We've got a new product to design: a driverless robot that backs its forks under a pallet, lifts it and carries it through a store. The buyers are regional hospital supply services. They buy by public tender, and bids are scored on price and on whether their own fitters can repair it with parts from any bearing dealer. Plan on 200 a year. It should sell for under €30,000, so aim to build it for €15,000.

Payload is 1,000 kg. The pallets are plastic, 1,200 long and 1,000 wide, on three lengthwise runners and open underneath. The two openings are 100 mm high and run from 90 to 420 mm either side of the pallet's middle. I want the load at least 40 mm off the floor within 6 seconds, and 0.9 m/s laden. It meets 3 % ramps and the 20 mm gap at lift doors. The lift cars take a robot with its pallet up to 1,650 mm long. It parks nose-in under benches with 470 mm clear, where the existing chargers press on two contacts 87 and 113 mm above the floor. It needs four hours of mixed work per charge, half of it loaded. Keep it under 250 kg, because that's what their workshop hoist lifts. Floors are indoors but mopped wet.

Staff walk the same aisles, so it must stop for people, including someone who has fallen. We're a laser-and-press-brake steel shop with a small machine room. There's no money for moulds or dies at this volume, and two fitters do all the assembly.

**Design reasoning**

## What the pallet and the lift car fix

The openings centre on 255 mm either side, so the forks do too. At 170 mm wide they leave about 80 mm a side for docking error. A lowered fork must pass under 100 mm with its running gear below it.

A heel plate stops the pallet 62 mm behind the fork heel, so the load's middle lies at 662. The drive wheel stands 160 ahead of the heel and the load rollers 1,030 behind it. The rollers take (662 + 160) / 1,190 = 69 % of the payload. With about 60 kg of the robot (an estimate), that is 750 kg, or 7.4 kN. The body's wheels take 470 kg. Two sprung castors carry 0.25 kN each, which leaves 4.1 kN on the drive wheel. At a friction of 0.4 it grips with 1.6 kN.

Nose to pallet end is 1,585 mm, so the lift car leaves 65 mm spare.

## Options weighed

| Choice | Option | Verdict |
|---|---|---|
| Lift | Cantilevered forks on a short mast | Without legs, the load's 9.8 kN × 0.66 m = 6.5 kN·m tips the robot. At 250 kg and the longest nose, it holds back at most 2.5 kN × 0.39 m = 1 kN·m. Out |
| | Rollers that swing down, as on a hand truck | The body rises too, with the scanner and charging contacts, and the drive unit needs its own vertical guide. Out |
| | Fixed legs, with a fork that rises from each | Chosen |
| Traction motor | Upright over the wheel | Reaches about 365 mm. Scanner, guard and sounder above it end near 495, over the 470 limit |
| | Beside the tyre | Unit about 270 mm long. The well grows by some 30 mm, half the spare length |
| | Inside the wheel | Chosen: 214 mm from encoder to outer cheek |
| Scanner | One on the deck, one low in the nose | In mid-nose a second 106 mm base exceeds the 65 mm spare, and the nose is full. Out |
| | One on the deck | Chosen, with the weakness named below |

## Getting 1,000 kg up from 85 mm

Each leg is two 10 mm S355 plates, 61 mm high. If the whole load hung at the pallet's middle, the leg would see 3.4 kN × 0.368 m = 1.25 kN·m. Over 12,400 mm³ that is about 100 MPa. The real load is spread, so this is an upper bound for the vertical load on the full section. At the front pivot hole, with the screw's 14.3 kN pulling below the plates' middle, it is about 160; S355 yields at 355.

A ball screw in the leg pushes a carrier. Two rods from it push two support bars, which rise level on four 120 mm links from 15° to 60°. The fork top goes from 84.6 to 157.4 mm. The bars also travel 56 mm lengthwise, so the fork rides on six track rollers, and two upright shafts at the heel hold it in place.

The foot of the stroke is hardest: the fork rises 2.8 mm per millimetre of nut. With 5.1 kN per fork, the screw needs 5.1 × 2.8 = 14.3 kN; it is rated 16.9, and its drive 16. That takes 12.6 N·m at 90 % efficiency. A 1.27 N·m servo on a 15:1 reducer gives 17 N·m after losses. Friction in the links' bushes and on the slide comes on top; the drive has 1.7 kN left for it, and the sum is still to be done. The carrier slides on greased bronze, which keeps the rods' downward push off the screw.

The fork is a folded 5 mm channel. Its overhang past the last rollers is longest at the foot of the stroke, 341 mm. With the 112 mm of pallet past its tip, it carries 4.1 N/mm over 453 mm, or at most 420 N·m, and sees about 44 MPa.

## Crossing the lift gap

A 70 mm roller in a 20 mm gap needs 0.3 of its load to climb out. One roller per fork would need 2.2 kN, more than the grip. Two per fork on a rocking bogie enter in turn: 1.11 kN, plus 0.24 kN of rolling drag. That is 135 N·m at the wheel.

## Driving and steering in a 238 mm circle

| Axis | Needed | Available |
|---|---|---|
| Traction, 3 % ramp | (0.24 + 0.36) kN × 0.1 m = 60 N·m | 3.8 × 30 = 114, rated 105 after losses |
| Traction, gap | 135 N·m | 240 peak |
| Steering at rest, at the highest friction | 4.1 kN × 0.8 × 17.5 mm = 57 N·m | 1.27 × 150 = 190, rated 160 |

The wheel runs on its own 61826 and 6205 bearings, so the reducer carries no wheel load. A four-point slewing ring, rated 135 kN static, carries the yoke. A round guard keeps wet dirt from the tyre off the drives and contactors around it. The traction brake turns inside that guard, where its open rim would let the dirt onto the linings, so a rubber ring closes the rim. The encoder's case opens only into the brake; the fitters seal its foot and its lead.

## Making 200 a year without moulds

| Pieces | Material | Process |
|---|---|---|
| Legs, bulkhead, bridge, shelves | S355 | laser-cut, tapped, welded |
| Forks | S355 | cut, folded, hooks welded on |
| Links, rods, bars, bogie plates | S355, zinc | cut; eyes reamed in one jig |
| Shell; skirt | DC01; S235 | cut, folded, painted |
| Lifting shafts, trunnions | 42CrMo4 | turned, ground |
| Axles, gears, motor shaft | C45 | turned; gears hobbed |
| Motor housing, slew hub | aluminium 6061 | turned |
| Tray, drive and charging plates | aluminium 5052 | cut |
| Switch blocks, clamps, cable drum | PA12 | sintered from powder |

Each folded piece keeps one inside radius, and milling on the cut plates stays on seats and faces that locate something. Motors, reducers, screws, bearings, castors, batteries, drives and controllers are bought.

## Power and moving cables

Two 25.6 V, 23 Ah packs in series hold 1,178 Wh, so four hours allows 294 W on average. Travel averages about 185 W and the controls about 75 W, both estimates. Two corner scanners, at 10 W each like the one on the deck, leave 14 W for the leg-tip sensors. Lifting and the packs' ageing aren't in that sum; if they don't fit, the packs must grow.

The wheel's five cables are clamped on a saddle and rise through the 103 mm bore of the slew hub. In a smooth drum they lie in a loose loop, which opens and closes over ±95° of steering. Fixed cables near the steering gear run in two ducts.

## Assembly and repair

Weld and ream the chassis. Build the wheel unit on the bench and slide it in from the nose, then add the drives, front plate and steering motor. Linkages, forks and bogies follow, then tray, batteries, scanner and covers.

The drives sit on two plates, each held by three screws from outside the well. With the covers and front plate off, they slide out toward the nose. A load roller comes off by dropping its bogie and driving out two spring pins. With the shell off, two eyes in the bulkhead raise the body; a sling under the legs lets a hoist take the whole robot.

## Check against the brief

| Target | Verdict |
|---|---|
| 1,000 kg | To be tested; with the load centred, the leg and fork hold by the sums above, and the screw does before friction. An off-centre load has to be worked out |
| Pallet openings | Met: 84.6 mm high, about 80 mm a side |
| 40 mm off the floor | Met: 57 mm, less about 2 of bending |
| 6 s | Met: 81 mm of nut travel at 16.7 mm/s = 4.9 s |
| 0.9 m/s | Met: 100 rpm on a 200 mm wheel = 1.05 m/s |
| 3 % ramp | Met: 60 of 105 N·m; at a sharp crest the legs keep only about 4 mm off the floor (15, less 9 for the crest and 2 of bending) |
| 20 mm gap | To be tested: 1.35 kN against 1.6 of grip, less on a wet floor. Below a friction of 0.33 the wheel slips, and the tyre must change |
| 1,650 mm with pallet | Met: 1,585, with the pallet against the heel plate |
| 470 mm high | Met: 424, at the sounder |
| Charger contacts | Heights met: strips at 87 and 113 mm. To ask the buyers: do the chargers give the packs' 58 V? |
| 250 kg | Estimated 220; to be weighed |
| Four hours | To be tested, with the corner scanners and leg-tip sensors running |
| Wet floors | To be tested; the large wheel bearing is sealed, and a rubber ring and sealant close the traction brake and encoder. The 6204 and 6205 bearings must be specified with seals |
| Stops for people | Standing: to be tested nose first, missed between and beside the tip sensors forks first. Fallen: missed |
| Dealer parts, own fitters | Partly met: mostly standard bearings, but the slewing ring, wheel motor, reducer and tyre must be ordered, and so must the gearmotors, batteries and electronics. To ask the buyers: would a spare wheel unit, which holds the first four, score? |
| No moulds or dies | Met |
| 200 a year, two fitters | Not shown; the hours per robot have to be timed on the first build |
| €15,000 | Not costed; one driven wheel and cut plate serve it, but the corner scanners and leg-tip sensors add to it. Parts and hours must be priced before any bid under €30,000 |

The scanner looks out about 345 mm above the floor, over anyone lying there. Its guard and the switch blocks hide much of the view behind, so forks first the robot keeps under 0.3 m/s and relies on a sensor in each leg tip. These miss anyone between or beside the legs, so the tips need safety sensors that sweep the pallet's full width; whether such a sensor fits a 61 mm high leg has to be found out. The rubber contact edge leads the hard nose by 6 mm, enough at the docking speed of 0.05 m/s (2 to switch, 1.5 to react, under 1 to brake) and no more. A low scanner in mid-nose no longer fits the lift cars, so one must go into each nose corner, already set back by 72 mm; the contact edge must still lead them, and what they take of the 65 mm spare and the €15,000 has to be worked out. Until then anyone lying or reaching into its path, or standing behind it, can go unseen, so it may run only where people are shut out.

The tyre is changed on the bench, under a press; whether the buyers' workshops have one is still to be asked. Flat packs can't release the brake, and away from a charger the robot could then pin someone or block a way out. So the block under the key switch has a socket for a hand-carried, fused 48 V battery, which must come with the robot and isn't in the model yet. With the key turned and the release button held, the robot can be pushed.

Open points, not yet in the model that follows:

- Holding up release: corner scanners, leg-tip sensors, the hand-carried battery, seals on the 6204 and 6205 bearings, the sums for the lift's friction and an off-centre load, and the buyers' answer on the chargers' voltage
- Can wait: the buyers' answers on the spare unit and the press

design.py (build123d, millimetres) builds the pieces and their assembly, and ends with product, the parts list, where each made piece names the folder of its shop programs. Its other words: bodies: what moves as one, the first standing still; joins: how the copies of a body hold; joints: a tree, each at 0 in the pose drawn; stops: copies that meet at the end of a range; loops: pins that close a linkage; couples: gears, screws, belts and cables; rolls: how it runs on the floor; springs: their two ends; cables: drawn only; order: each copy with the way it comes from, and how far; show: about six seconds of the product at work; along: threaded on before the wire is fixed; carries: the load of its use; yearly: how many are made in a year; spec: the ratings, loads, sizes and flows of such a product; drives: what moves each axis; tools: tool points with their payload; tolerances: datums, sizes and fits that matter, by piece. Part 1 of 5:

FILE: design.py
"""Low pallet-moving robot: one steered drive wheel, two sprung castors, two forks that rise from fixed legs."""

import math

from build123d import *


# Covers. The nose points to -y, the fork heel lies at y = 0, and the forks stand raised.
BODY_HALF, NOSE_HALF, REAR_HALF = 380, 205, 340
NOSE_Y, CORNER_Y, NOTCH_Y, STEP_Y, REAR_Y = -310, -238, -127, -92, -1.5
SKIRT_Z, SEAM_Z, NOTCH_Z, DECK_Z = 25, 135, 243, 317
SHOULDER_SLOPE = 3
SHELL_T, SKIRT_T, PANEL_T, BEND_R = 1.5, 2, 3, 2
COVER_GAP, COVER_LAP, SKIRT_JOINT = 1, 13, 0.5
SHELL_WASHER = (5.5, 11, 1.5)  # foam, between the shell and the skirt
VENT_Y, VENT_Z, VENT_PITCH, VENT_COUNT, VENT = -162, 162, 9, 6, (24, 4)
SHELL_SCREW_Z, BACK_SCREW_Z, BACK_SCREW_X = 141, 270, (-290, 0, 290)
SKIRT_SCREW_Y, SKIRT_SCREW_Z = -9, (130, 159)
DECK_WINDOW, DECK_Y = (360, 280), -156  # opening under the deck panel
DECK_SCREWS = [(x, y) for x in (-192, 192) for y in (-285, -156, -27)]
LIGHT_ALONG, LIGHT_Z, LIGHT_PITCH, LIGHT_COUNT, LIGHT_SLOT = 58, 111, 17, 6, (96, 12)
LIGHT_BOARD, LIGHT_DROP, LIGHT_STUDS, LENS_T = (102, 28), 6, [(-34, -13), (34, -13)], 8
BOARD_T = 1.6
GAUGE_AT, GAUGE_PITCH, GAUGE_COUNT, GAUGE_BOARD = (-335, -180), 12, 5, (64, 32)
GAUGE_DROP, GAUGE_STUDS, GAUGE_SPACER = 9, [(-26, 18), (26, 18)], 6
BUTTONS, BUTTON_DEPTH = [(228, -203), (276, -175), (-265, -165)], 18
DISPLAY_AT, DISPLAY, DISPLAY_HOLE = (262, -97), (78, 42), (74, 38)
SWITCH_HOLE = 22.3  # IEC 60947-5-1 panel hole
CHARGE_Z, CHARGE_BLOCK, CHARGE_WINDOW = 100, (226, 50, 14), (132, 46)
CHARGE_PLATE, CHARGE_BOSS = (236, 54, 6), (124, 44)
CHARGE_SCREWS = [(x, z) for x in (-103, 103) for z in (-14, 14)]
STRIP, STRIP_PITCH, STRIP_SCREW_X, STRIP_SLEEVE = (118, 14, 4), 26, 48, 7
# The contact edge guards docking, and leads the nose screws by 6. At the creep speed of 0.05 m/s it needs 4.1: 2 to switch, 1.5 to react and 0.6 to brake when laden.
EDGE_Z, EDGE_PROUD, EDGE_R, EDGE_LIP, EDGE_SHORT = (22, 27, 39), 15, 5, (1.5, 5), 8  # its foot, and the bottom and top of its face; its lip clips round the skirt's rim

# Fittings on the deck
SCANNER_Y, SCANNER_D, SCANNER_BASE, SCANNER_TOP = -175, 72, (106, 23), 376
SCANNER_PLATE, SCANNER_POSTS, SCANNER_SCREW = (152, 160, 4), [(x, y) for x in (-60, 60) for y in (-235, -105)], 40
SCANNER_PLATE_Y, SCANNER_POST_H, SCANNER_PLUGS = -164, 40, [(x, 10) for x in (-30, -10, 10, 30)]  # plugs: across, height
GUARD_T, GUARD_H, GUARD_ROOF, GUARD_HALF, GUARD_FOOT = 3, 67, 40, 56, 24
GUARD_Y, GUARD_LEG_Y, GUARD_SCREW_X, GUARD_SCREW_Y = (-240, -28), (-165, -127), 71, (-156, -136)
BLOCK_X, BLOCK_Y, BLOCK, BLOCK_WALL = 82, -60, (56, 62, 73), 4
BLOCK_SCREWS, BLOCK_HOLE = [(21.5, -24.5), (-21.5, 24.5)], 40
SOUNDER_Y, SOUNDER_D, SOUNDER_SCREW_X, GROMMET_D = -46, 38, 10, 8
AERIAL_AT = (-14, 60)  # on the left block's front: across and up
SOCKET_Z, SOCKET_DEPTH, SOCKET_HOLE = 22, 14, 12.3  # on the left block's outer side, for a hand-carried battery

# Chassis
FORK_X, LEG_GAP, LEG_T, LEG_LOW, LEG_TOP, LEG_END = 255, 124, 10, 15, 76, 1100
BULKHEAD_Y, BULKHEAD_T, BULKHEAD_TOP = -3, 12, 285
WEB_FRONT, GUSSET_FRONT, BRIDGE_Z, BRIDGE_T = -300, -90, 233, 12
WEB_WINDOW_AT, WEB_WINDOW = (-262, 205), (52, 36)
CABLE_SLOT_AT, CABLE_SLOT, SLOT_R, TRIM_T = (165, -157), (32, 74), 8, 1.5
FEED_X, FEED_NOTCH = -138, (86, 34)  # the distribution block's cables go down through this notch in the bridge's rear edge
DUCT_GAP, DUCT_T, DUCT_Z, DUCT_END = 3, 3, 176, -114  # the walls of the cable ducts, so far from the ring gear's teeth
EYE_AT, EYE_D = (215, 260), 20  # for shackles of 500 kg
FRONT_PLATE, FRONT_WINDOW, FRONT_T, FRONT_SCREW_Z = (396, 64), (160, 46), 6, 12
SHELF_Z, SHELF_T, SHELF_NOTCH = 132, 8, (34, -124)
FLOOR_T, FLOOR_LENGTH, TIE_Y, TIE_LENGTH = 5, 200, 640, 120
NOSE_T, NOSE_TAPER, NOSE_TIP, NOSE_TIP_HALF, NOSE_WING, NOSE_Z = 5, 40, 1147, 40, 86, (20, 76)
TUBE_D, TUBE_WALL, TUBE_Y, TUBE_Z = 6, 1, (10, 1020), 64
TIP_HOLE_Y, TIP_SENSOR_Z = 1052, 62
LOAD_SENSOR_Z, LOAD_SENSOR_Y = 200, (-41, -21)
PAN_Z, PAN_T, PAN_FRONT, PAN_NOTCH, PAN_SCREW_Y = 21, 2, -300, -60, (-270, -175, -80)
MUDGUARD_R, MUDGUARD_T, MUDGUARD_TOP = 119, 1.5, 166

# Lift
FORK_W, FORK_H, FORK_T, FORK_R, FORK_Y, FLANGE_END = 170, 60, 5, 7.5, (-2, 1150), 1085
HEEL, FINGER_GAP = (140, 70, 8), 25  # ISO 13854: the gap that the heel plate and the sleeve block keep to the guide cap
PIN_D, PLAY, BUSH_D, BUSH_FLANGE, PRESS = 15, 0.04, 17, 23, 0.03
LINK, ROD, LINK_W, LINK_T, LINK_U = 120, 160, 30, 10, 47.5
LINK_LOW, LINK_HIGH, PIVOT_Z, PIVOT_Y = 15, 60, 31, (425, 925)
BAR_T, BAR_U, ROD_AHEAD = 10, 36.5, 75
PIN_GROOVE, INTERFERENCE = (14.3, 1.3), 0.01  # DIN 471 15 x 1; a bearing's seat is k5
LINK_FLOAT, PIN_FLOAT, FOOT_BUSH = 0.6, 1, (19, 25, 4)  # room under each circlip for thick plate and a wide leg; outside, flange and its thickness
LIFT_ROLLER, LIFT_ROLLER_PLATE, LIFT_ROLLER_TREAD = (15, 35, 16), 26, 11.8  # track roller NAST 15 ZZUU, its side plates' diameter and its outer ring's width; its inside is left out
SHAFT_D, SHAFT_RIB = 20, (28, 16)
HOOK_T, HOOK_REACH, HOOK_JAW, HOOK_SPARE, HOOK_PLAY = 8, (-70, 36), 20, 6, (0.3, 1, 0.5)  # play under the shaft, over it, and beside its rib
SCREW_Z, SCREW_D, SCREW_LEAD, SCREW_THREAD_Y, SCREW_JOURNAL, SCREW_DRIVE = 48, 25, 5, (38, 178), 20, 17
UPPER_COLLAR, LOCK_NUT_T, SCREW_END = (36, 8), 8, 18  # a lock nut M20 x 1 on each end of the screw takes the thrust of an overrun
THRUST_BEARING, THRUST_BLOCK, THRUST_HOLE = (20, 47, 14), (122, 55, 32), 38  # 7204
THRUST_SCREWS = [(u, v) for u in (-40, 40) for v in (-19, -1)]
NUT_D, NUT_L, NUT_FLANGE, NUT_PCD, NUT_ANGLES = 40, 41, (62, 48, 10), 51, (0, 45, 135, 180, 225, 315)  # DIN 69051-5 flange
NUT_FLOAT, NUT_SCREW = 1, (5, 4, 8)  # the nut floats in its carrier on shoulder screws: shoulder, thread and its length
CARRIER, CARRIER_PIN, TRUNNION_DEPTH, TRUNNION_COLLAR = (90, 50, 50), 26, 22, (20, 1.5)
SLIDE, SLIDE_Y, SLIDE_SCREW, GREASE_POCKET, GREASE_PITCH = (96, 160, 3), 115, (30, 72), 6, 26
GUIDE_D, GUIDE_PLAY, GUIDE_U, GUIDE_Y, GUIDE_SEAT, GUIDE_BUSH = 20, 0.08, 47, 14, 18, (23, 25)
SLEEVE_BLOCK, SLEEVE_SCREWS = (128, 32, 25), [(u, v) for u in (-11, 11) for v in (-5, 10)]
SLEEVE_DOWEL, SLEEVE_DOWELS = (8, 28), [(u, 2) for u in (-27, 27)]
CAP, CAP_Z, CAP_SEAT, CAP_SCREW = (124, 32, 32), 210, 12, (40, 23)
LIMIT_OVER = 0.5  # the limit switches trip so far past the ends of the stroke, before the nut meets a collar; their gap trims the point

# Free wheels
BOGIE_Y, BOGIE_U, BOGIE_BASE, BOGIE_W, BOGIE_ROCK, BOGIE_STOP = 1030, 50.5, 100, 36, 5, 28
ROLLER_D, ROLLER_W, ROLLER_HUB, ROLLER_BEARING = 70, 60, 54, (20, 47, 14)  # 6204
AXLE_D, SPACER_D, ROLLER_FLOAT = 19.97, 27, 1  # the axle slips through bearings and eyes, and is held by spring pins; the end play of a roller
CASTOR_X, CASTOR_Y, CASTOR_D, CASTOR_W, CASTOR_OFF = 280, -165, 75, 40, 30
CASTOR_PLATE, CASTOR_HOLES, CASTOR_RACE, CASTOR_T, CASTOR_PIN = (82, 104, 5), (60, 80), (70, 12), 4, 10
CASTOR_ARM, CASTOR_CRANK, CASTOR_SWING, CASTOR_STOP = 44, 40, (-7, 20), (24, 135)  # the wheel drops 5 and rises 15; the stop pin's radius and angle
SPRING_D, SPRING_WIRE, SPRING_FITTED = 20, 3, 40
# The axles' spring pin, ISO 8752
ROLL_D = 4  # nominal diameter: that of the drilled hole
ROLL_L = 30  # length
ROLL_WALL = 0.8  # wall thickness
ROLL_CHAMFER = 0.75  # length of the tapered ends
ROLL_SLOT = 0.48  # slot width, fitted

# Steer-drive unit. Sizes along the wheel's axis count from the middle of the tyre.
STEER_Y, STEER_RANGE, STEER_STOP = -160, 95, 100
WHEEL_D, WHEEL_W, RIM_D, RIM_BORE, RIM_END, RIM_PCD = 200, 70, 176, 158, 63, 167
BAND_T, BAND_PRESS, WHEEL_SLIP, WHEEL_FLOAT = 2.5, 0.17, 0.06, 0.4  # the band's bore is H7, its seat h8; the large bearing's standing ring slides on the warm housing
WHEEL_BEARING, WHEEL_BEARING_X, STUB_BEARING = (130, 165, 18), -28, (25, 52, 15)  # 61826, 6205
MOTOR_CHEEK_X, MOTOR_CHEEK_T, MOTOR_CHEEK_BOLT, STUB_CHEEK_X, STUB_CHEEK_T, STUB_CHEEK_BOLT = -55, 15, 96, 80, 20, 52
EAR, CHEEK_DOWEL, DOWEL_DEPTH, DOWEL_INSET = (10, 16), (6, 20), 12, 12  # an ear reaches so far to each side of its screw, and is so high
DOWEL_SLIP, DOWEL_ZONE = 0.02, 0.025  # the dowels are pressed into the cheeks, and slip into the ring gear; the position tolerance of their holes
HOUSING_X, HOUSING_FLANGE, HOUSING_PCD, HOUSING_WALL_X, WAVE_WASHER = (-42, 19), 158, 144, 5, (28, 34, 2)
STATOR_D, STATOR_BORE, STATOR_X, STACK, ROTOR_BORE = 115, 87, -29, 25, 72
MOTOR_BEARING, MOTOR_SHAFT, SHAFT_COLLAR, MOTOR_SHAFT_X = (17, 35, 10), 14, 22, (-111, 40)  # 6003
KEY, KEYS = (5, 16), [(-65, MOTOR_SHAFT), (30, MOTOR_SHAFT), (-16, SHAFT_COLLAR)]  # DIN 6885 A; along the shaft, and its diameter there
REDUCER_D, REDUCER_L, REDUCER_PCD, REDUCER_PILOT, OUTPUT_D, OUTPUT_PCD = 112, 38, 100, 80, 80, 63
DISC_T, OUTPUT_SCREWS, OUTPUT_THREAD, TRACTION_RATIO = 9, 8, 12, 30  # eight M6 of grade 12.9, at 14 kN each, hold 420 N m by friction
BRAKE_D, BRAKE_L, BRAKE_PCD, BRAKE_RECESS, FRICTION_T = 103, 43, 90, 1, 1.5
BRAKE_RING = (1, 18)  # its wall, and its reach over the brake's open rim
BRAKE_HUB, HUB_GROOVE = (30, 20), (13.4, 1.3)  # DIN 471 14 x 1
ENCODER_PLATE_T, ENCODER_PILOT, ENCODER_HUB, ENCODER_SCREW, ENCODER_TAB = 4, 28, 22, 24, 5
LEAD_R, LEAD_ANGLES, LEAD_HOLE, CORE_D, WINDING_END = 58, (-12, 0, 12), 7, 4.2, 6.5
SADDLE_Z, SADDLE_T, SADDLE_W, SADDLE_RAMP, SADDLE_SCREW = (160, 185), 3, 48, 44, (16, 70)
CLAMP, CLAMP_SCREW, CLAMP_GRIP, CLAMP_PITCH = (12, 42, 8), 17, 0.3, 5.5
WHEEL_CABLES = [(k * CLAMP_PITCH, d) for k, d in zip((0, 1, 2, -1, -2), (CORE_D, CORE_D, CORE_D, 5, 4))]  # across, diameter: the motor's three cores, encoder, brake
MODULE, GEAR_TEETH, PINION_TEETH, BACKLASH = 2.5, 110, 22, 0.15
GEAR_Z, GEAR_T, GEAR_BORE, GEAR_RECESS, PINION_T, PINION_ANGLE = 184, 20, 180, 2, 22, 35
SLEW, SLEW_PCD, SLEW_BOLTS, HUB_D, HUB_T, HUB_BORE = (115, 240, 28), (139, 217), 8, 165, 3, 103
DOG_R, DOG_D, STOP_D = 127, 8, 10
STEER_PLATE_Z, STEER_PLATE_T, SERVO, SERVO_PCD, SERVO_PILOT = 170, 12, 60, 70, 50
STEER_PLATE_SCREW_Y, STEER_PLATE_SCREW_X = (-100, -65), 135
MESH_SHIM, MESH_HOLE, MESH_WASHER = 1, 8, (6.4, 18, 1.6)  # the steering plate is shimmed to set the mesh

# Electrics
BATTERY, BATTERY_X, BATTERY_Y, STRAP_X, STRAP_W, STRAP_T, STRAP_FOOT = (165, 135, 130), 282, -166, 305, 24, 2, 22
BATTERY_PAD, PAD_SQUEEZE, BATTERY_STOP, BATTERY_PLAY = (STRAP_W, 110, 6), 2, (80, 24, 6), 0.5
TRAY, TRAY_Y, TRAY_HOLE = (392, 282, 5), -157, 146
IO_BOARD, IO_Y, IO_SPACER = (150, 66), -50, 6
IO_HOLES = [(x, y) for x in (-70, 0, 70) for y in (-28, 28)]
IO_SOCKETS = [*[(side * x, -26) for side in (-1, 1) for x in range(11, 60, 12)], (-23, 26), (23, 26), (11, 26)]  # the front row, each half from the middle out; then the rear row
LIGHT_SOCKET, GAUGE_SOCKET = (0, -14), (0, -19)
DRIVE_Y, DRIVE_Z, CHOPPER_AT, PRECHARGE_Y, FEED_Z = (-246, -166), 126, (-102, 101), -50, 277
DRIVE_PLATE_T, DRIVE_PLATE_Y, DRIVE_PLATE_Z = 5, (-284, -127, -68, -22), (50, 98, 172)  # the front; the right plate's end; the left one's step and end
DRIVE_PLATE_SCREWS = [(-266, 60), (-206, 108), (-146, 60)]
PLUG, TAB, WELL_TAB, TRAY_TAB, WASHER_T = 10, 4, 3.5, 4, 0.8
BATTERY_PLUGS = [(-18, 120, 7), (0, 120, 4), (18, 120, 7)]  # across, height, cable
CABLE_BEND = 3.3  # diameters, where a cable lies fixed
RISER_X, RISER_Z, LOOP_Z, LOOP_R, LOOP_START = -16, 240, 273, 65, [(18, 2), (52, -32)]  # the wheel's cables rise by the steering axis, and lie in a loose loop round it
DRUM_R, DRUM_EYE, DRUM_WALL, DRUM_FLOOR, DRUM_SPOUT, DRUM_EAR = 74, 46, 2, (256, 259.5), 9, (82, 24)  # the loop's drum; an ear's screw and width
ANCHOR, ANCHOR_AT, ANCHOR_SCREWS = (25, 50, 4), (83, -91), (10, 19)
LIFT_MOTOR_L, STEER_MOTOR_L, STEER_REDUCER_L = 150, 85, 60
# Bought electrical units: length, width, height, and the plugs on their ends as (end, across, height, cable)
UNITS = {
    "Servo drive": (90, 60, 25, [(end, v, 13, d) for end, v, d in ((1, 8, 8), (1, -5, 5), (-1, -17, 8), (-1, 4, 4), (-1, 20, 4), (1, -16, 4), (1, 22, 4))]),
    "Computer": (100, 100, 48, [(1, v, 38, d) for v, d in ((-38, 5), (-24, 5), (-10, 5), (10, 4), (30, 4))] + [(1, v, 22, 4) for v in (-38, -10, 20)]),
    "Safety controller": (100, 80, 48, [(1, v, high, 5 if (v, high) == (30, 38) else 4) for high in (38, 24, 10) for v in range(-30, 31, 12)]),
    "Converter": (52, 76, 46, [(1, v, high, 4) for high in (20, 36) for v in (-27, -9, 9, 27)]),
    "Wireless client": (70, 50, 26, [(1, -12, 16, 5), (1, 12, 16, 3)]),
    "Inertial sensor": (36, 22, 16, [(1, 0, 10, 4)]),
    "Contactor": (44, 40, 40, [(1, 0, 14, 7), (-1, 0, 14, 7), (1, 11, 30, 4), (-1, 11, 30, 4)]),
    "Fuse holder": (56, 40, 36, [(1, -10, 12, 7), (1, 10, 12, 7), (-1, 10, 12, 7), (1, -10, 28, 4), (1, 10, 28, 4)]),
    "Distribution block": (44, 80, 30, [(-1, v, high, 6) for high in (8, 22) for v in (-32.5, -19.5, -6.5, 6.5, 19.5, 32.5)]),
    "Precharge unit": (50, 36, 22, [(1, v, 12, 4) for v in (-12, 0, 12)]),
    "Brake chopper": (100, 50, 30, [(1, v, 17, 5.5) for v in (-10, 10)]),
}

# What follows from the sizes
SIDES = (-1, 1)
X, Y, Z = Vector(1, 0, 0), Vector(0, 1, 0), Vector(0, 0, 1)
UP, DOWN = (Align.CENTER, Align.CENTER, Align.MIN), (Align.CENTER, Align.CENTER, Align.MAX)
PITCH = {3: 0.5, 4: 0.7, 5: 0.8, 6: 1, 8: 1.25}
CLEAR = {3: 3.4, 4: 4.5, 5: 5.5, 6: 6.6, 8: 9}
CAP_HEAD = {3: 5.5, 4: 7, 5: 8.5, 6: 10, 8: 13}


def sin(degrees):
    return math.sin(math.radians(degrees))


def cos(degrees):
    return math.cos(math.radians(degrees))


def tan(degrees):
    return math.tan(math.radians(degrees))


def ring(diameter, count, start=0):
    """Evenly spaced points on a circle."""
    return [(diameter / 2 * cos(start + k * 360 / count), diameter / 2 * sin(start + k * 360 / count)) for k in range(count)]


def at(point, z=Z, x=None):
    """A place: where a piece's origin lies, and which way its z and x point."""
    return Location(Plane(origin=point, x_dir=x, z_dir=z))


def nut_y(angle):
    """Where the carrier's pin stands when the links are at this angle."""
    return PIVOT_Y[0] - LINK * cos(angle) - ROD_AHEAD - math.sqrt(ROD**2 - (PIVOT_Z + LINK * sin(angle) - SCREW_Z) ** 2)


def fork_rise(y):
    """How far the fork stands over its raised place when the carrier's pin is at y."""
    along, up = PIVOT_Y[0] - ROD_AHEAD - y, SCREW_Z - PIVOT_Z
    reach = math.hypot(along, up)
    return LINK * (math.sin(math.atan2(up, along) + math.acos((reach**2 + LINK**2 - ROD**2) / (2 * LINK * reach))) - sin(LINK_HIGH))


WEB_X, GUSSET_X = FORK_X - LEG_GAP / 2 - LEG_T, FORK_X + LEG_GAP / 2  # inner faces of the leg plates
WELL_Y, DRIVE_X, DUCT_R = BULKHEAD_Y - BULKHEAD_T, WEB_X - DRIVE_PLATE_T, MODULE * (GEAR_TEETH + 2) / 2 + DUCT_GAP
BULKHEAD_HALF = REAR_HALF - SHELL_T - COVER_GAP - SKIRT_T
SKIRT_Y = NOSE_Y + SHELL_T + COVER_GAP
SKIRT_INSIDE_Y = SKIRT_Y + SKIRT_T
FRONT_PLATE_Y = SKIRT_INSIDE_Y + CHARGE_BLOCK[2]
CHARGE_FACE = CHARGE_BLOCK[2] + SKIRT_T + CHARGE_PLATE[2]  # the strips' face, over the block's back
BRIDGE_TOP, SHELF_TOP, PANEL_TOP, PAN_TOP = BRIDGE_Z + BRIDGE_T, SHELF_Z + SHELF_T, DECK_Z + PANEL_T, PAN_Z + PAN_T
TRAY_TOP = BRIDGE_TOP + TRAY[2]
SCANNER_Z = TRAY_TOP + SCANNER_POST_H + SCANNER_PLATE[2]
BAR_Z = PIVOT_Z + LINK * sin(LINK_HIGH)
FORK_Z = BAR_Z + LIFT_ROLLER[1] / 2  # underside of the raised fork's top
SHAFT_Y = [PIVOT_Y[0] - LINK * cos(LINK_HIGH) - ROD_AHEAD, *(y - LINK * cos(LINK_HIGH) for y in PIVOT_Y)]
NUT_Y, NUT_TRAVEL = nut_y(LINK_HIGH), nut_y(LINK_HIGH) - nut_y(LINK_LOW)
NUT_STOPS = [SCREW_THREAD_Y[0] + NUT_FLANGE[2] + CARRIER_PIN, SCREW_THREAD_Y[1] - NUT_L + CARRIER_PIN]  # the carrier's pin, with the nut against each collar
SHOULDER_Y = BULKHEAD_Y + 2 * THRUST_BEARING[2]  # of the ball screw's bearings
HOOK_U = SHAFT_RIB[1] / 2 + HOOK_PLAY[2]
GUIDE_Z = SCREW_Z + THRUST_BLOCK[1] / 2 - GUIDE_SEAT
HEEL_Y = BULKHEAD_Y + CAP[1] + FINGER_GAP
STROKE = LINK * (sin(LINK_HIGH) - sin(LINK_LOW))
LIMIT_Z = (FORK_Z + FORK_T - STROKE - LIMIT_OVER, FORK_Z + FORK_T + SLEEVE_BLOCK[2] + LIMIT_OVER)  # they see the sleeve block's lower and upper edges
LIFT_ROLLER_U = BAR_U - LIFT_ROLLER[2]
AXLE_Z, WHEEL_Z = ROLLER_D / 2, WHEEL_D / 2
SLEW_Z = GEAR_Z + GEAR_T - GEAR_RECESS
BRAKE_X = MOTOR_CHEEK_X + BRAKE_RECESS - FRICTION_T
HUB_CLIP_X = BRAKE_X - BRAKE_HUB[1]
PINION_R = MODULE * (GEAR_TEETH + PINION_TEETH) / 2
PINION_AT = (PINION_R * cos(PINION_ANGLE), STEER_Y + PINION_R * sin(PINION_ANGLE))
STOP_ANGLE = STEER_STOP + 2 * math.degrees(math.asin((DOG_D + STOP_D) / 4 / DOG_R))
STOP_PINS = [(s * DOG_R * sin(STOP_ANGLE), STEER_Y - DOG_R * cos(STOP_ANGLE)) for s in SIDES]
STEER_SWITCHES = [(s * DOG_R * sin(STEER_RANGE), STEER_Y - DOG_R * cos(STEER_RANGE)) for s in SIDES]
CHEEK_BOLTS = [(x, s * y) for x, y in ((MOTOR_CHEEK_X + MOTOR_CHEEK_T / 2, MOTOR_CHEEK_BOLT), (STUB_CHEEK_X + STUB_CHEEK_T / 2, STUB_CHEEK_BOLT)) for s in SIDES]
CHEEK_DOWELS = [(x, y - math.copysign(DOWEL_INSET, y)) for x, y in CHEEK_BOLTS]
LEAD_HOLES = [(LEAD_R * cos(a), LEAD_R * sin(a)) for a in LEAD_ANGLES]
STRAP_SCREW_Y = [BATTERY_Y + s * (BATTERY[1] / 2 + STRAP_FOOT - 6) for s in SIDES]
SHELF_EDGE, STRAP_H = BATTERY_X + BATTERY[0] / 2 + BATTERY_PLAY, BATTERY[2] + BATTERY_PAD[2] - PAD_SQUEEZE
CASTOR_AXLE = Vector(-CASTOR_OFF, CASTOR_D / 2 - SHELF_Z)  # seen from the side, from the middle of the castor's plate
CASTOR_PIVOT = CASTOR_AXLE + (CASTOR_ARM, 0)
SPRING_SEATS = [Vector(CASTOR_PIVOT.X + CASTOR_T, s * (SPRING_D + 1) / 2, CASTOR_PIVOT.Y + CASTOR_CRANK) for s in SIDES]
SHELL_PLAN = [(NOSE_HALF, NOSE_Y), (BODY_HALF, CORNER_Y), (BODY_HALF, STEP_Y), (REAR_HALF, STEP_Y), (REAR_HALF, REAR_Y)]
UNIT_PLACES = {
    "Servo drive": [at((s * DRIVE_X, y, DRIVE_Z), -s * X, Z) for s in SIDES for y in DRIVE_Y],
    "Computer": [at((-135, -244, TRAY_TOP), Z, Y)],
    "Safety controller": [at((132, -244, TRAY_TOP), Z, Y)],
    "Converter": [at((-140, -76, TRAY_TOP), Z, -Y)],
    "Wireless client": [at((150, -57, TRAY_TOP), Z, -Y)],
    "Inertial sensor": [at((95, -45, TRAY_TOP), Z, -Y)],
    "Contactor": [at((x, FRONT_PLATE_Y + FRONT_T, CHARGE_Z), Y, Z) for x in (-132, 132)],
    "Fuse holder": [at((6, -270, TRAY_TOP), Z, -X)],
    "Distribution block": [at((FEED_X, WELL_Y, FEED_Z), -Y, Z)],
    "Precharge unit": [at((-DRIVE_X, PRECHARGE_Y, DRIVE_Z), X, Z)],
    "Brake chopper": [at((-DRIVE_X, *CHOPPER_AT), X, Z)],
}


def unit_screws(*names):
    """The places of the screws that hold these electrical units, on the face that they lie on."""
    return [place * Pos(0, s * (UNITS[name][1] / 2 + TAB)) for name in names for place in UNIT_PLACES[name] for s in SIDES]


ANCHOR_PLACE = Pos(*ANCHOR_AT, TRAY_TOP)
DRUM_PLACE = Pos(0, STEER_Y, TRAY_TOP)
LUG_END = at((16, 0, 10), (1, 0, 1))
TRAY_UNITS = ("Computer", "Safety controller", "Converter", "Wireless client", "Inertial sensor", "Fuse holder")
WELL_UNITS = ("Servo drive", "Contactor", "Distribution block", "Precharge unit", "Brake chopper")
TRAY_SCREWS, WELL_SCREWS = [*unit_screws(*TRAY_UNITS), *[ANCHOR_PLACE * Pos(0, y) for y in ANCHOR_SCREWS], *[DRUM_PLACE * Pos(s * DRUM_EAR[0], 0) for s in SIDES]], unit_screws(*WELL_UNITS)


def inset(points, gaps):
    """An open outline moved to its left, each run by its own gap."""
    runs = [(Vector(a), (Vector(b) - Vector(a)).normalized()) for a, b in zip(points, points[1:])]
    runs = [(a + Z.cross(way) * gap, way) for (a, way), gap in zip(runs, gaps if isinstance(gaps, list) else [gaps] * len(runs))]
    corners = [a + u * ((b - a).cross(v).Z / u.cross(v).Z) for (a, u), (b, v) in zip(runs, runs[1:])]
    last, way = runs[-1]
    return [(p.X, p.Y) for p in (runs[0][0], *corners, last + way * (Vector(points[-1]) - last).dot(way))]


def both_halves(points):
    """A symmetric outline from its right half."""
    return [(-x, y) for x, y in reversed(points)] + list(points)


def folded(points, thickness, radius):
    """The section of a folded sheet: it lies to the left of the points, with one inside radius at every bend."""
    inner = inset(points, thickness)
    with BuildSketch(mode=Mode.PRIVATE) as section:
        Polygon(*points, *reversed(inner), align=None)
        for k in range(1, len(points) - 1):
            left = (Vector(points[k]) - Vector(points[k - 1])).cross(Vector(points[k + 1]) - Vector(points[k])).Z > 0
            for corner, r in zip((inner[k], points[k]) if left else (points[k], inner[k]), (radius, radius + thickness)):
                fillet(section.vertices().sort_by_distance((*corner, 0))[0], r)
    return section.sketch


def turned(profile):
    """A round piece about z from its half section, (radius, z) point by point."""
    with BuildPart(mode=Mode.PRIVATE) as piece:
        with BuildSketch(Plane.XZ):
            Polygon(*profile, align=None)
        revolve(axis=Axis.Z)
    return piece.part


def tube(bore, outside, length, start=0, edge=0.3):
    """A plain ring with its outer edges broken."""
    r, end = outside / 2, start + length
    rim = [(r - edge, start), (r, start + edge), (r, end - edge), (r - edge, end)] if edge else [(r, start), (r, end)]
    return turned([(bore / 2, start), *rim, (bore / 2, end)])


def bore(diameter, depth):
    Cylinder(diameter / 2, depth, align=DOWN, mode=Mode.SUBTRACT)


def blind_thread(size, depth):
    """A tapped hole, drilled three pitches deeper."""
    bore(size, depth)
    bore(round(size - PITCH[size], 1), depth + 3 * PITCH[size])


def countersunk(size, depth):
    """A clearance hole for an ISO 10642 screw."""
    bore(CLEAR[size], depth)
    Cone(CLEAR[size] / 2, 1.12 * size, 1.12 * size - CLEAR[size] / 2, align=DOWN, mode=Mode.SUBTRACT)


def led_in(diameter, depth, edge=0.5):
    """A seat with a chamfer at its mouth."""
    bore(diameter, depth)
    Cone(diameter / 2, diameter / 2 + edge, edge, align=DOWN, mode=Mode.SUBTRACT)


SHELL_OUTLINE = both_halves(SHELL_PLAN)
SKIRT_OUTLINE = inset(both_halves([*SHELL_PLAN[:-1], (REAR_HALF, BULKHEAD_Y)]), SHELL_T + COVER_GAP)


def facet(side):
    """The middle of a corner light on the skirt's inner face; z points inward and y up."""
    nose, corner = (Vector(side * x, y, LIGHT_Z) for x, y in SKIRT_OUTLINE[5:7])
    along = (nose - corner).normalized()
    inward = along.cross(Z) * side
    return at(corner + along * LIGHT_ALONG + inward * SKIRT_T, inward, Z.cross(inward))


def shoulder(x, y):
    """A place on the sloping top of the shell."""
    side = math.copysign(1, x)
    return at((x, y, DECK_Z - (abs(x) - NOSE_HALF) * tan(SHOULDER_SLOPE)), (side * sin(SHOULDER_SLOPE), 0, cos(SHOULDER_SLOPE)), (cos(SHOULDER_SLOPE), 0, -side * sin(SHOULDER_SLOPE)))


def row(count, pitch):
    return [((k - (count - 1) / 2) * pitch, 0) for k in range(count)]


ROOF_LINE = both_halves([(NOSE_HALF, DECK_Z), (BODY_HALF + 10, DECK_Z - (BODY_HALF + 10 - NOSE_HALF) * tan(SHOULDER_SLOPE))])


# Covers


def make_shell_wall():
    with BuildPart() as wall:
        extrude(Pos(0, 0, SEAM_Z) * folded(SHELL_OUTLINE, SHELL_T, BEND_R), DECK_Z - SEAM_Z, dir=Z)
        with BuildSketch(Plane.XZ):
            Polygon(*ROOF_LINE, (ROOF_LINE[-1][0], DECK_Z + 10), (ROOF_LINE[0][0], DECK_Z + 10), align=None)
        extrude(amount=-NOSE_Y + 10, dir=-Y, mode=Mode.SUBTRACT)
        with BuildSketch(Plane.YZ):
            with Locations((0, SEAM_Z)):
                RectangleRounded(-2 * NOTCH_Y, 2 * (NOTCH_Z - SEAM_Z), 4)
            with Locations(*[(VENT_Y + y, VENT_Z) for y, _ in row(VENT_COUNT, VENT_PITCH)]):
                SlotOverall(*VENT, rotation=90)
        extrude(amount=BODY_HALF + 10, both=True, mode=Mode.SUBTRACT)
        with Locations(*[at((s * (WEB_X + LEG_T / 2), NOSE_Y, SHELL_SCREW_Z), -Y) for s in SIDES]):
            bore(SHELL_WASHER[0], SHELL_T)
    return wall.part


def make_shell_top():
    with BuildPart() as top:
        extrude(Plane.XZ * folded(ROOF_LINE[::-1], SHELL_T, BEND_R), -NOSE_Y, dir=-Y)
        with BuildSketch():
            plan = inset(both_halves([*SHELL_PLAN[:-1], (REAR_HALF, BULKHEAD_Y)]), SHELL_T + 0.15)
            Polygon(*plan, align=None)
            fillet(vertices().filter_by(lambda v: v.Y < BULKHEAD_Y - 1 and abs(v.X) > BODY_HALF - 10), BEND_R)
            fillet(vertices().filter_by(lambda v: abs(v.Y - plan[1][1]) < 0.1 and abs(v.X) < REAR_HALF), BEND_R + SHELL_T + 0.15)
        extrude(amount=DECK_Z + 10, dir=Z, mode=Mode.INTERSECT)
        with BuildSketch(Plane.XY.offset(DECK_Z)):
            with Locations((0, DECK_Y)):
                RectangleRounded(*DECK_WINDOW, 10)
            with Locations(*DECK_SCREWS):
                Circle(4.2 / 2)  # for M3 clinch nuts
        extrude(amount=-5, mode=Mode.SUBTRACT)
        with Locations(*[shoulder(*p) for p in BUTTONS]):
            bore(SWITCH_HOLE, 5)
        with Locations(*[shoulder(*GAUGE_AT) * Pos(*p) for p in row(GAUGE_COUNT, GAUGE_PITCH)]):
            bore(5.2, 5)
        with BuildSketch(Plane(shoulder(*DISPLAY_AT))):
            RectangleRounded(*DISPLAY_HOLE, 1)
        extrude(amount=-5, mode=Mode.SUBTRACT)
    return top.part


def make_shell_back():
    half = REAR_HALF - SHELL_T
    with BuildPart() as back:
        with BuildSketch():
            Polygon(*both_halves([(NOSE_HALF, DECK_Z), (half, DECK_Z - (half - NOSE_HALF) * tan(SHOULDER_SLOPE)), (half, NOTCH_Z)])[::-1], align=None)
            with Locations(*[(x, BACK_SCREW_Z) for x in BACK_SCREW_X]):
                Circle(CLEAR[6] / 2, mode=Mode.SUBTRACT)  # M5, with room for the weldment's errors
        extrude(amount=SHELL_T, dir=Z)
    return back.part


def make_right_skirt():
    with BuildPart() as skirt:
        extrude(Pos(0, 0, SKIRT_Z) * folded(SKIRT_OUTLINE, SKIRT_T, BEND_R), NOTCH_Z + 7 - SKIRT_Z, dir=Z)
        with BuildSketch(Plane.YZ):
            with Locations((NOTCH_Y - 6, SEAM_Z + COVER_LAP)):
                RectangleRounded(300, 200, 4, align=(Align.MAX, Align.MIN))
        extrude(amount=BODY_HALF + 10, both=True, mode=Mode.SUBTRACT)
        with BuildSketch(Plane.XZ.offset(-NOSE_Y)):
            with Locations((0, CHARGE_Z)):
                RectangleRounded(*CHARGE_WINDOW, 4)
                with Locations(*CHARGE_SCREWS):
                    Circle(CLEAR[5] / 2)
            with Locations(*[(s * (WEB_X + LEG_T / 2), SHELL_SCREW_Z) for s in SIDES]):
                Circle(CLEAR[4] / 2)
        extrude(amount=-10, mode=Mode.SUBTRACT)
        with BuildSketch(*[Plane(facet(s)) for s in SIDES]):
            SlotOverall(*LIGHT_SLOT)
        extrude(amount=5, both=True, mode=Mode.SUBTRACT)
        with BuildSketch(Plane.YZ):
            with Locations(*[(SKIRT_SCREW_Y, z) for z in SKIRT_SCREW_Z]):
                Circle(CLEAR[5] / 2)
            with Locations(*[(y, LOAD_SENSOR_Z) for y in LOAD_SENSOR_Y]):
                Circle(CLEAR[3] / 2)
        extrude(amount=BODY_HALF, both=True, mode=Mode.SUBTRACT)
        split(bisect_by=Plane.YZ.offset(SKIRT_JOINT / 2))  # each half comes off sideways
    return skirt.part


def make_left_skirt():
    with BuildPart() as skirt:
        add(mirror(make_right_skirt(), Plane.YZ, mode=Mode.PRIVATE))
    return skirt.part


def make_deck_panel():
    with BuildPart() as panel:
        with BuildSketch():
            with Locations((0, DECK_Y)):
                RectangleRounded(2 * NOSE_HALF - 2, 2 * (DECK_Y - NOSE_Y) - 6, 3)
            with Locations((0, SCANNER_Y)):
                Circle(SCANNER_D / 2 + 2, mode=Mode.SUBTRACT)
            with Locations(*[(s * BLOCK_X, BLOCK_Y) for s in SIDES]):
                Circle(BLOCK_HOLE / 2, mode=Mode.SUBTRACT)
                with Locations(*BLOCK_SCREWS):
                    Circle(3.9 / 2, mode=Mode.SUBTRACT)
            with Locations((0, SOUNDER_Y)):
                Circle(GROMMET_D / 2, mode=Mode.SUBTRACT)  # for the sounder's cable
            with Locations(*[(s * GUARD_SCREW_X, y) for s in SIDES for y in GUARD_SCREW_Y]):
                Circle(5.4 / 2, mode=Mode.SUBTRACT)  # for M4 clinch nuts
        extrude(amount=PANEL_T)
        with Locations(*[(x, y, PANEL_T) for x, y in DECK_SCREWS]):
            countersunk(3, PANEL_T)
    return panel.part


def make_scanner_guard():
    section = both_halves([(GUARD_ROOF, GUARD_H), (GUARD_HALF, GUARD_H - GUARD_HALF + GUARD_ROOF), (GUARD_HALF, GUARD_T), (GUARD_HALF + GUARD_FOOT, GUARD_T)])
    roof = GUARD_ROOF - 2 * GUARD_T * tan(22.5)  # half the flat between the bends
    with BuildPart() as guard:
        extrude(Plane.XZ.offset(-GUARD_LEG_Y[1]) * folded(section[::-1], GUARD_T, GUARD_T), GUARD_LEG_Y[1] - GUARD_LEG_Y[0], dir=-Y)
        with BuildSketch(Plane.XY.offset(GUARD_H - GUARD_T)):
            with Locations((0, sum(GUARD_Y) / 2)):
                RectangleRounded(2 * roof - 1, GUARD_Y[1] - GUARD_Y[0], 6)
        extrude(amount=GUARD_T)
        with Locations(*[(s * GUARD_SCREW_X, y, GUARD_T) for s in SIDES for y in GUARD_SCREW_Y]):
            bore(CLEAR[4], GUARD_T)
        with Locations(*[(s * SOUNDER_SCREW_X, SOUNDER_Y, GUARD_H) for s in SIDES]):
            bore(CLEAR[3], GUARD_T)
        with Locations((0, SOUNDER_Y, GUARD_H)):
            bore(GROMMET_D, GUARD_T)  # for the sounder's cable
    return guard.part


def switch_block():
    w, d, h = BLOCK
    with BuildPart() as block:
        with BuildSketch():
            RectangleRounded(w, d, 6)
        extrude(amount=h)
        fillet(block.edges().group_by(Axis.Z)[-1], 2)
        with BuildSketch():
            RectangleRounded(w - 2 * BLOCK_WALL, d - 2 * BLOCK_WALL, 3)
            with Locations(*BLOCK_SCREWS):
                Circle(5, mode=Mode.SUBTRACT)
        extrude(amount=h - BLOCK_WALL, mode=Mode.SUBTRACT)
        with Locations(*[at((x, y, 0), -Z) for x, y in BLOCK_SCREWS]):
            bore(2.7, 14)
        with Locations((0, 0, h)):
            bore(SWITCH_HOLE, BLOCK_WALL)
    return block.part


def make_stop_block():
    with BuildPart() as block:
        add(switch_block())
    return block.part


def make_key_block():
    with BuildPart() as block:
        add(switch_block())
        with Locations(at((AERIAL_AT[0], -BLOCK[1] / 2, AERIAL_AT[1]), -Y)):
            bore(6.5, BLOCK_WALL)  # SMA bulkhead hole
        with Locations(at((-BLOCK[0] / 2, 0, SOCKET_Z), -X)):
            bore(SOCKET_HOLE, BLOCK_WALL)
    return block.part


def make_light_lens():
    """Its back lies on z = 0, and the bar that shows in the skirt stands on top."""
    with BuildPart() as lens:
        with BuildSketch():
            with Locations((0, -LIGHT_DROP)):
                RectangleRounded(*LIGHT_BOARD, 3)
        extrude(amount=LENS_T - SKIRT_T)
        with BuildSketch():
            SlotOverall(LIGHT_SLOT[0] - 0.5, LIGHT_SLOT[1] - 0.5)
        extrude(amount=LENS_T)
        with Locations(*[(x, y, LENS_T) for x, y in (*row(LIGHT_COUNT, LIGHT_PITCH), LIGHT_SOCKET)]):
            bore(6, LENS_T)
        with Locations(*[(x, y, LENS_T) for x, y in LIGHT_STUDS]):
            bore(8.5, LENS_T)
    return lens.part


def bare_board(size, middle, holes, lamps=()):
    with BuildPart() as board:
        with BuildSketch():
            with Locations(middle):
                Rectangle(*size)
            with Locations(*holes):
                Circle(3.2 / 2, mode=Mode.SUBTRACT)
            if lamps:
                with Locations(*[(x + s * 1.27, y) for x, y in lamps for s in SIDES]):
                    Circle(0.9 / 2, mode=Mode.SUBTRACT)
        extrude(amount=BOARD_T)
    return board.part


def make_light_board():
    return bare_board(LIGHT_BOARD, (0, -LIGHT_DROP), LIGHT_STUDS, row(LIGHT_COUNT, LIGHT_PITCH))


def make_gauge_board():
    return bare_board(GAUGE_BOARD, (0, -GAUGE_DROP), [(x, -y) for x, y in GAUGE_STUDS], row(GAUGE_COUNT, GAUGE_PITCH))


def make_io_board():
    return bare_board(IO_BOARD, (0, 0), IO_HOLES)


def make_charging_block():
    """Its boss passes the skirt, and holds the strips flush with the charging plate."""
    w, h, t = CHARGE_BLOCK
    with BuildPart() as block:
        Box(w, h, t, align=UP)
        with BuildSketch():
            RectangleRounded(*CHARGE_BOSS, 4)
        extrude(amount=CHARGE_FACE)
        with BuildSketch(Plane.XY.offset(CHARGE_FACE)):
            with GridLocations(0, STRIP_PITCH, 1, 2):
                RectangleRounded(STRIP[0] + 0.4, STRIP[1] + 0.4, 3.5)
        extrude(amount=-STRIP[2], mode=Mode.SUBTRACT)
        with Locations(*[(x, y, t) for x, y in CHARGE_SCREWS]):
            bore(CLEAR[5], t)
        with Locations((0, 0, CHARGE_FACE)), GridLocations(2 * STRIP_SCREW_X, STRIP_PITCH, 2, 2):
            bore(STRIP_SLEEVE + 0.2, CHARGE_FACE)  # brass sleeves carry the terminals' pressure
    return block.part


def make_charging_plate():
    with BuildPart() as plate:
        with BuildSketch():
            RectangleRounded(*CHARGE_PLATE[:2], 3)
            RectangleRounded(CHARGE_BOSS[0] + 1, CHARGE_BOSS[1] + 1, 4.5, mode=Mode.SUBTRACT)
            with Locations(*CHARGE_SCREWS):
                Circle(CLEAR[5] / 2, mode=Mode.SUBTRACT)
        extrude(amount=CHARGE_PLATE[2])
    return plate.part


def make_charging_strip():
    with BuildPart() as strip:
        with BuildSketch():
            RectangleRounded(*STRIP[:2], 3.5)
        extrude(amount=STRIP[2])
        with Locations(*[(s * STRIP_SCREW_X, 0, STRIP[2]) for s in SIDES]):
            countersunk(4, STRIP[2])
    return strip.part


# The welded chassis


def leg_plate(front):
    """A leg plate with this outline ahead of the bulkhead. The pins go in from its upper face."""
    with BuildPart() as plate:
        with BuildSketch():
            Polygon((LEG_END, LEG_LOW), (LEG_END, LEG_TOP), (WELL_Y, LEG_TOP), *front, align=None)
        extrude(amount=LEG_T, dir=Z)
        with Locations(*[(y, PIVOT_Z, LEG_T) for y in PIVOT_Y], (BOGIE_Y, AXLE_Z, LEG_T)):
            led_in(PIN_D, LEG_T, edge=1)
    return plate.part


def make_inner_leg_plate():
    seat = FRONT_PLATE_Y + FRONT_T
    lug = [(WEB_FRONT, SHELL_SCREW_Z + 16), (SKIRT_INSIDE_Y, SHELL_SCREW_Z + 10), (SKIRT_INSIDE_Y, SHELL_SCREW_Z - 8), (seat, SHELL_SCREW_Z - 8)]
    with BuildPart() as plate:
        add(leg_plate([(WELL_Y, BRIDGE_Z), (WEB_FRONT, BRIDGE_Z), *lug, (seat, PAN_TOP), (PAN_NOTCH, PAN_TOP), (PAN_NOTCH + 30, LEG_LOW)]))
        with BuildSketch():
            with Locations(WEB_WINDOW_AT):
                RectangleRounded(*WEB_WINDOW, SLOT_R)
            with Locations((TIP_HOLE_Y, TUBE_Z)):
                SlotOverall(32, 10)
            with Locations(*DRIVE_PLATE_SCREWS):
                Circle(CLEAR[5] / 2)
            with Locations(*[(y, STEER_PLATE_Z + STEER_PLATE_T / 2) for y in STEER_PLATE_SCREW_Y]):
                Circle(MESH_HOLE / 2)
        extrude(amount=LEG_T, mode=Mode.SUBTRACT)
        with Locations(at((SKIRT_INSIDE_Y, SHELL_SCREW_Z, LEG_T / 2), -X)):
            blind_thread(4, 11)
        with Locations(*[at((seat, CHARGE_Z + s * FRONT_SCREW_Z, LEG_T / 2), -X) for s in SIDES], *[at((y, PAN_TOP, LEG_T / 2), -Y) for y in PAN_SCREW_Y]):
            blind_thread(5, 12)
    return plate.part


def make_outer_leg_plate():
    with BuildPart() as plate:
        add(leg_plate([(WELL_Y, SHELF_Z), (GUSSET_FRONT, SHELF_Z), (GUSSET_FRONT, 60), (GUSSET_FRONT + 50, LEG_LOW)]))
    return plate.part

def make_bulkhead():
    slots = [(s * (x + LEG_T / 2), 0) for s in SIDES for x in (WEB_X, GUSSET_X)]
    with BuildPart() as plate:
        with BuildSketch():
            with Locations((0, LEG_LOW)):
                Rectangle(2 * BULKHEAD_HALF, BULKHEAD_TOP - LEG_LOW, align=(Align.CENTER, Align.MIN))
            with Locations(*slots):
                Rectangle(LEG_T + 0.2, 2 * LEG_TOP, mode=Mode.SUBTRACT)
            with Locations(*[(s * BULKHEAD_HALF, LOAD_SENSOR_Z) for s in SIDES]):
                SlotOverall(24, 12, mode=Mode.SUBTRACT)  # the load sensors look through here
            with Locations(*[(s * (WEB_X - TUBE_D / 2), TUBE_Z) for s in SIDES]):
                Rectangle(TUBE_D + 4, 12, mode=Mode.SUBTRACT)  # for the tip sensors' cables
            with Locations(*[(s * EYE_AT[0], EYE_AT[1]) for s in SIDES]):
                Circle(EYE_D / 2, mode=Mode.SUBTRACT)  # lifting eyes
            for s in SIDES:
                with Locations((s * FORK_X, SCREW_Z)):
                    Circle(THRUST_HOLE / 2, mode=Mode.SUBTRACT)
                    with Locations(*THRUST_SCREWS):
                        Circle(CLEAR[6] / 2, mode=Mode.SUBTRACT)
                with Locations(*[(s * FORK_X + k * CAP_SCREW[0], CAP_Z + CAP_SCREW[1]) for k in SIDES]):
                    Circle(CLEAR[8] / 2, mode=Mode.SUBTRACT)
                with Locations(*[(s * (FORK_X + GUIDE_U), z) for z in LIMIT_Z]):
                    Circle(8 / 2, mode=Mode.SUBTRACT)  # M8 x 1
            with Locations(*[(x, BACK_SCREW_Z) for x in BACK_SCREW_X]):
                Circle(5 / 2, mode=Mode.SUBTRACT)  # M5
            with Locations(*[(p.position.X, p.position.Z) for p in WELL_SCREWS if abs(p.position.Y - WELL_Y) < 0.1]):
                Circle(4 / 2, mode=Mode.SUBTRACT)  # M4
            with Locations((STEER_PLATE_SCREW_X, STEER_PLATE_Z + STEER_PLATE_T / 2)):
                Circle(CLEAR[6] / 2, mode=Mode.SUBTRACT)
        extrude(amount=BULKHEAD_T)
        with Locations(*[at((s * BULKHEAD_HALF, z, BULKHEAD_Y - SKIRT_SCREW_Y), s * X) for s in SIDES for z in SKIRT_SCREW_Z]):
            blind_thread(5, 12)
    return plate.part


def make_bridge():
    with BuildPart() as plate:
        with BuildSketch():
            with Locations((0, WELL_Y)):
                Rectangle(2 * (WEB_X + LEG_T), WELL_Y - WEB_FRONT, align=(Align.CENTER, Align.MAX))
            with Locations((0, STEER_Y)):
                Circle(SLEW[0] / 2 + 0.2, mode=Mode.SUBTRACT)
                with Locations(*ring(SLEW_PCD[0], SLEW_BOLTS, 22.5)):
                    Circle(CLEAR[8] / 2, mode=Mode.SUBTRACT)
            with Locations(*[(s * CABLE_SLOT_AT[0], CABLE_SLOT_AT[1]) for s in SIDES]):
                RectangleRounded(*CABLE_SLOT, SLOT_R, mode=Mode.SUBTRACT)
            with Locations((FEED_X, WELL_Y)):
                RectangleRounded(FEED_NOTCH[0], 2 * FEED_NOTCH[1], SLOT_R, mode=Mode.SUBTRACT)
            with Locations(*STOP_PINS):
                Circle((STOP_D - PRESS) / 2, mode=Mode.SUBTRACT)
            with Locations(*STEER_SWITCHES):
                Circle(8 / 2, mode=Mode.SUBTRACT)  # M8 x 1
            with Locations(*SCANNER_POSTS):
                Circle(5 / 2, mode=Mode.SUBTRACT)  # M5
        extrude(amount=BRIDGE_T)
    return plate.part


def duct_wall(plan):
    """It is welded under the bridge, and makes a duct with the leg plate that keeps the cables from the steering gear and its dog."""
    with BuildPart() as wall:
        extrude(folded(plan, DUCT_T, DUCT_T), BRIDGE_Z - DUCT_Z, dir=Z)
    return wall.part


def make_left_duct_wall():
    """Its rear end turns in behind the gear, round the distribution block's cables."""
    knee, end = STEER_Y + DUCT_R * tan(22.5), WELL_Y - DUCT_T
    return duct_wall([(-DUCT_R, WEB_FRONT), (-DUCT_R, knee), (end - knee - DUCT_R, end)])


def make_right_duct_wall():
    """Its rear end turns out, ahead of the pinion."""
    return duct_wall([(WEB_X - 1, DUCT_END), (DUCT_R, DUCT_END), (DUCT_R, WEB_FRONT)])


def make_front_plate():
    with BuildPart() as plate:
        with BuildSketch():
            Rectangle(*FRONT_PLATE)
            RectangleRounded(*FRONT_WINDOW, 6, mode=Mode.SUBTRACT)
            with GridLocations(2 * WEB_X + LEG_T, 2 * FRONT_SCREW_Z, 2, 2):
                Circle(CLEAR[5] / 2, mode=Mode.SUBTRACT)
            with Locations(*CHARGE_SCREWS):
                Circle(5 / 2, mode=Mode.SUBTRACT)  # M5
            with Locations(*[(p.position.X, p.position.Z - CHARGE_Z) for p in unit_screws("Contactor")]):
                Circle(4 / 2, mode=Mode.SUBTRACT)  # M4
        extrude(amount=FRONT_T)
    return plate.part


def make_right_shelf():
    """The lift's gearmotor comes out through its notch."""
    inner, outer, rear = WEB_X + LEG_T, SHELF_EDGE, BATTERY_Y + BATTERY[1] / 2
    front, (half, notch) = STRAP_SCREW_Y[0] - 8, SHELF_NOTCH
    with BuildPart() as shelf:
        with BuildSketch():
            Polygon((inner, BATTERY_Y - BATTERY[1] / 2), (STRAP_X - 30, BATTERY_Y - BATTERY[1] / 2), (STRAP_X - 16, front), (STRAP_X + 10, front), (outer, BATTERY_Y - BATTERY[1] / 2), (outer, rear),
                    (GUSSET_X + LEG_T, rear), (GUSSET_X + LEG_T, WELL_Y), (GUSSET_X - 8, WELL_Y), (GUSSET_X - 8, STRAP_SCREW_Y[1] + 8), (FORK_X + half, STRAP_SCREW_Y[1] + 8), (FORK_X + half, notch),
                    (FORK_X - half, notch), (FORK_X - half, rear), (inner, rear), align=None)
            fillet(vertices().filter_by(lambda v: abs(v.Y - notch) < 0.1), 6)
            with Locations(*[(STRAP_X, y) for y in STRAP_SCREW_Y]):
                Circle(5 / 2, mode=Mode.SUBTRACT)  # M5
            with Locations((CASTOR_X, CASTOR_Y)), GridLocations(CASTOR_HOLES[1], CASTOR_HOLES[0], 2, 2):
                Circle(8 / 2, mode=Mode.SUBTRACT)  # M8
        extrude(amount=SHELF_T)
    return shelf.part


def make_left_shelf():
    with BuildPart() as shelf:
        add(mirror(make_right_shelf(), Plane.YZ, mode=Mode.PRIVATE))
    return shelf.part


def make_battery_stop():
    """It is set against a gauge of the battery, and welded at its ends and its back."""
    with BuildPart() as stop:
        Box(*BATTERY_STOP, align=UP)
    return stop.part


def make_leg_floor():
    with BuildPart() as plate:
        with BuildSketch():
            with Locations((0, BULKHEAD_Y)):
                Rectangle(LEG_GAP, FLOOR_LENGTH, align=(Align.CENTER, Align.MIN))
            with Locations(*[(s * SLIDE_SCREW[0], SLIDE_Y + SLIDE_SCREW[1]) for s in SIDES]):
                Circle(3 / 2, mode=Mode.SUBTRACT)  # M3
        extrude(amount=FLOOR_T)
    return plate.part


def make_leg_tie():
    with BuildPart() as plate:
        Box(LEG_GAP, TIE_LENGTH, FLOOR_T, align=UP)
    return plate.part


def make_bogie_stop():
    with BuildPart() as plate:
        Box(LEG_GAP, BOGIE_STOP, FLOOR_T, align=UP)
    return plate.part


def make_leg_nose():
    """It lies on the corners of the leg plates, and its wings lead a pallet's runner past the fork's flanges."""
    corner = LEG_GAP / 2 + LEG_T + NOSE_T / cos(NOSE_TAPER)
    tip, wing = (corner - (NOSE_TIP - LEG_END) * tan(NOSE_TAPER), NOSE_TIP - LEG_END), (NOSE_WING, (corner - NOSE_WING) / tan(NOSE_TAPER))
    with BuildPart() as nose:
        extrude(folded(both_halves([tip, wing])[::-1], NOSE_T, NOSE_T), NOSE_Z[1] - NOSE_Z[0], dir=Z)
        with Locations(at((0, NOSE_TIP - LEG_END, TIP_SENSOR_Z - NOSE_Z[0]), Y)):
            bore(12, NOSE_T)  # M12 x 1
    return nose.part


def make_cable_tube():
    with BuildPart() as pipe:
        add(tube(TUBE_D - 2 * TUBE_WALL, TUBE_D, TUBE_Y[1] - TUBE_Y[0], edge=0))
    return pipe.part
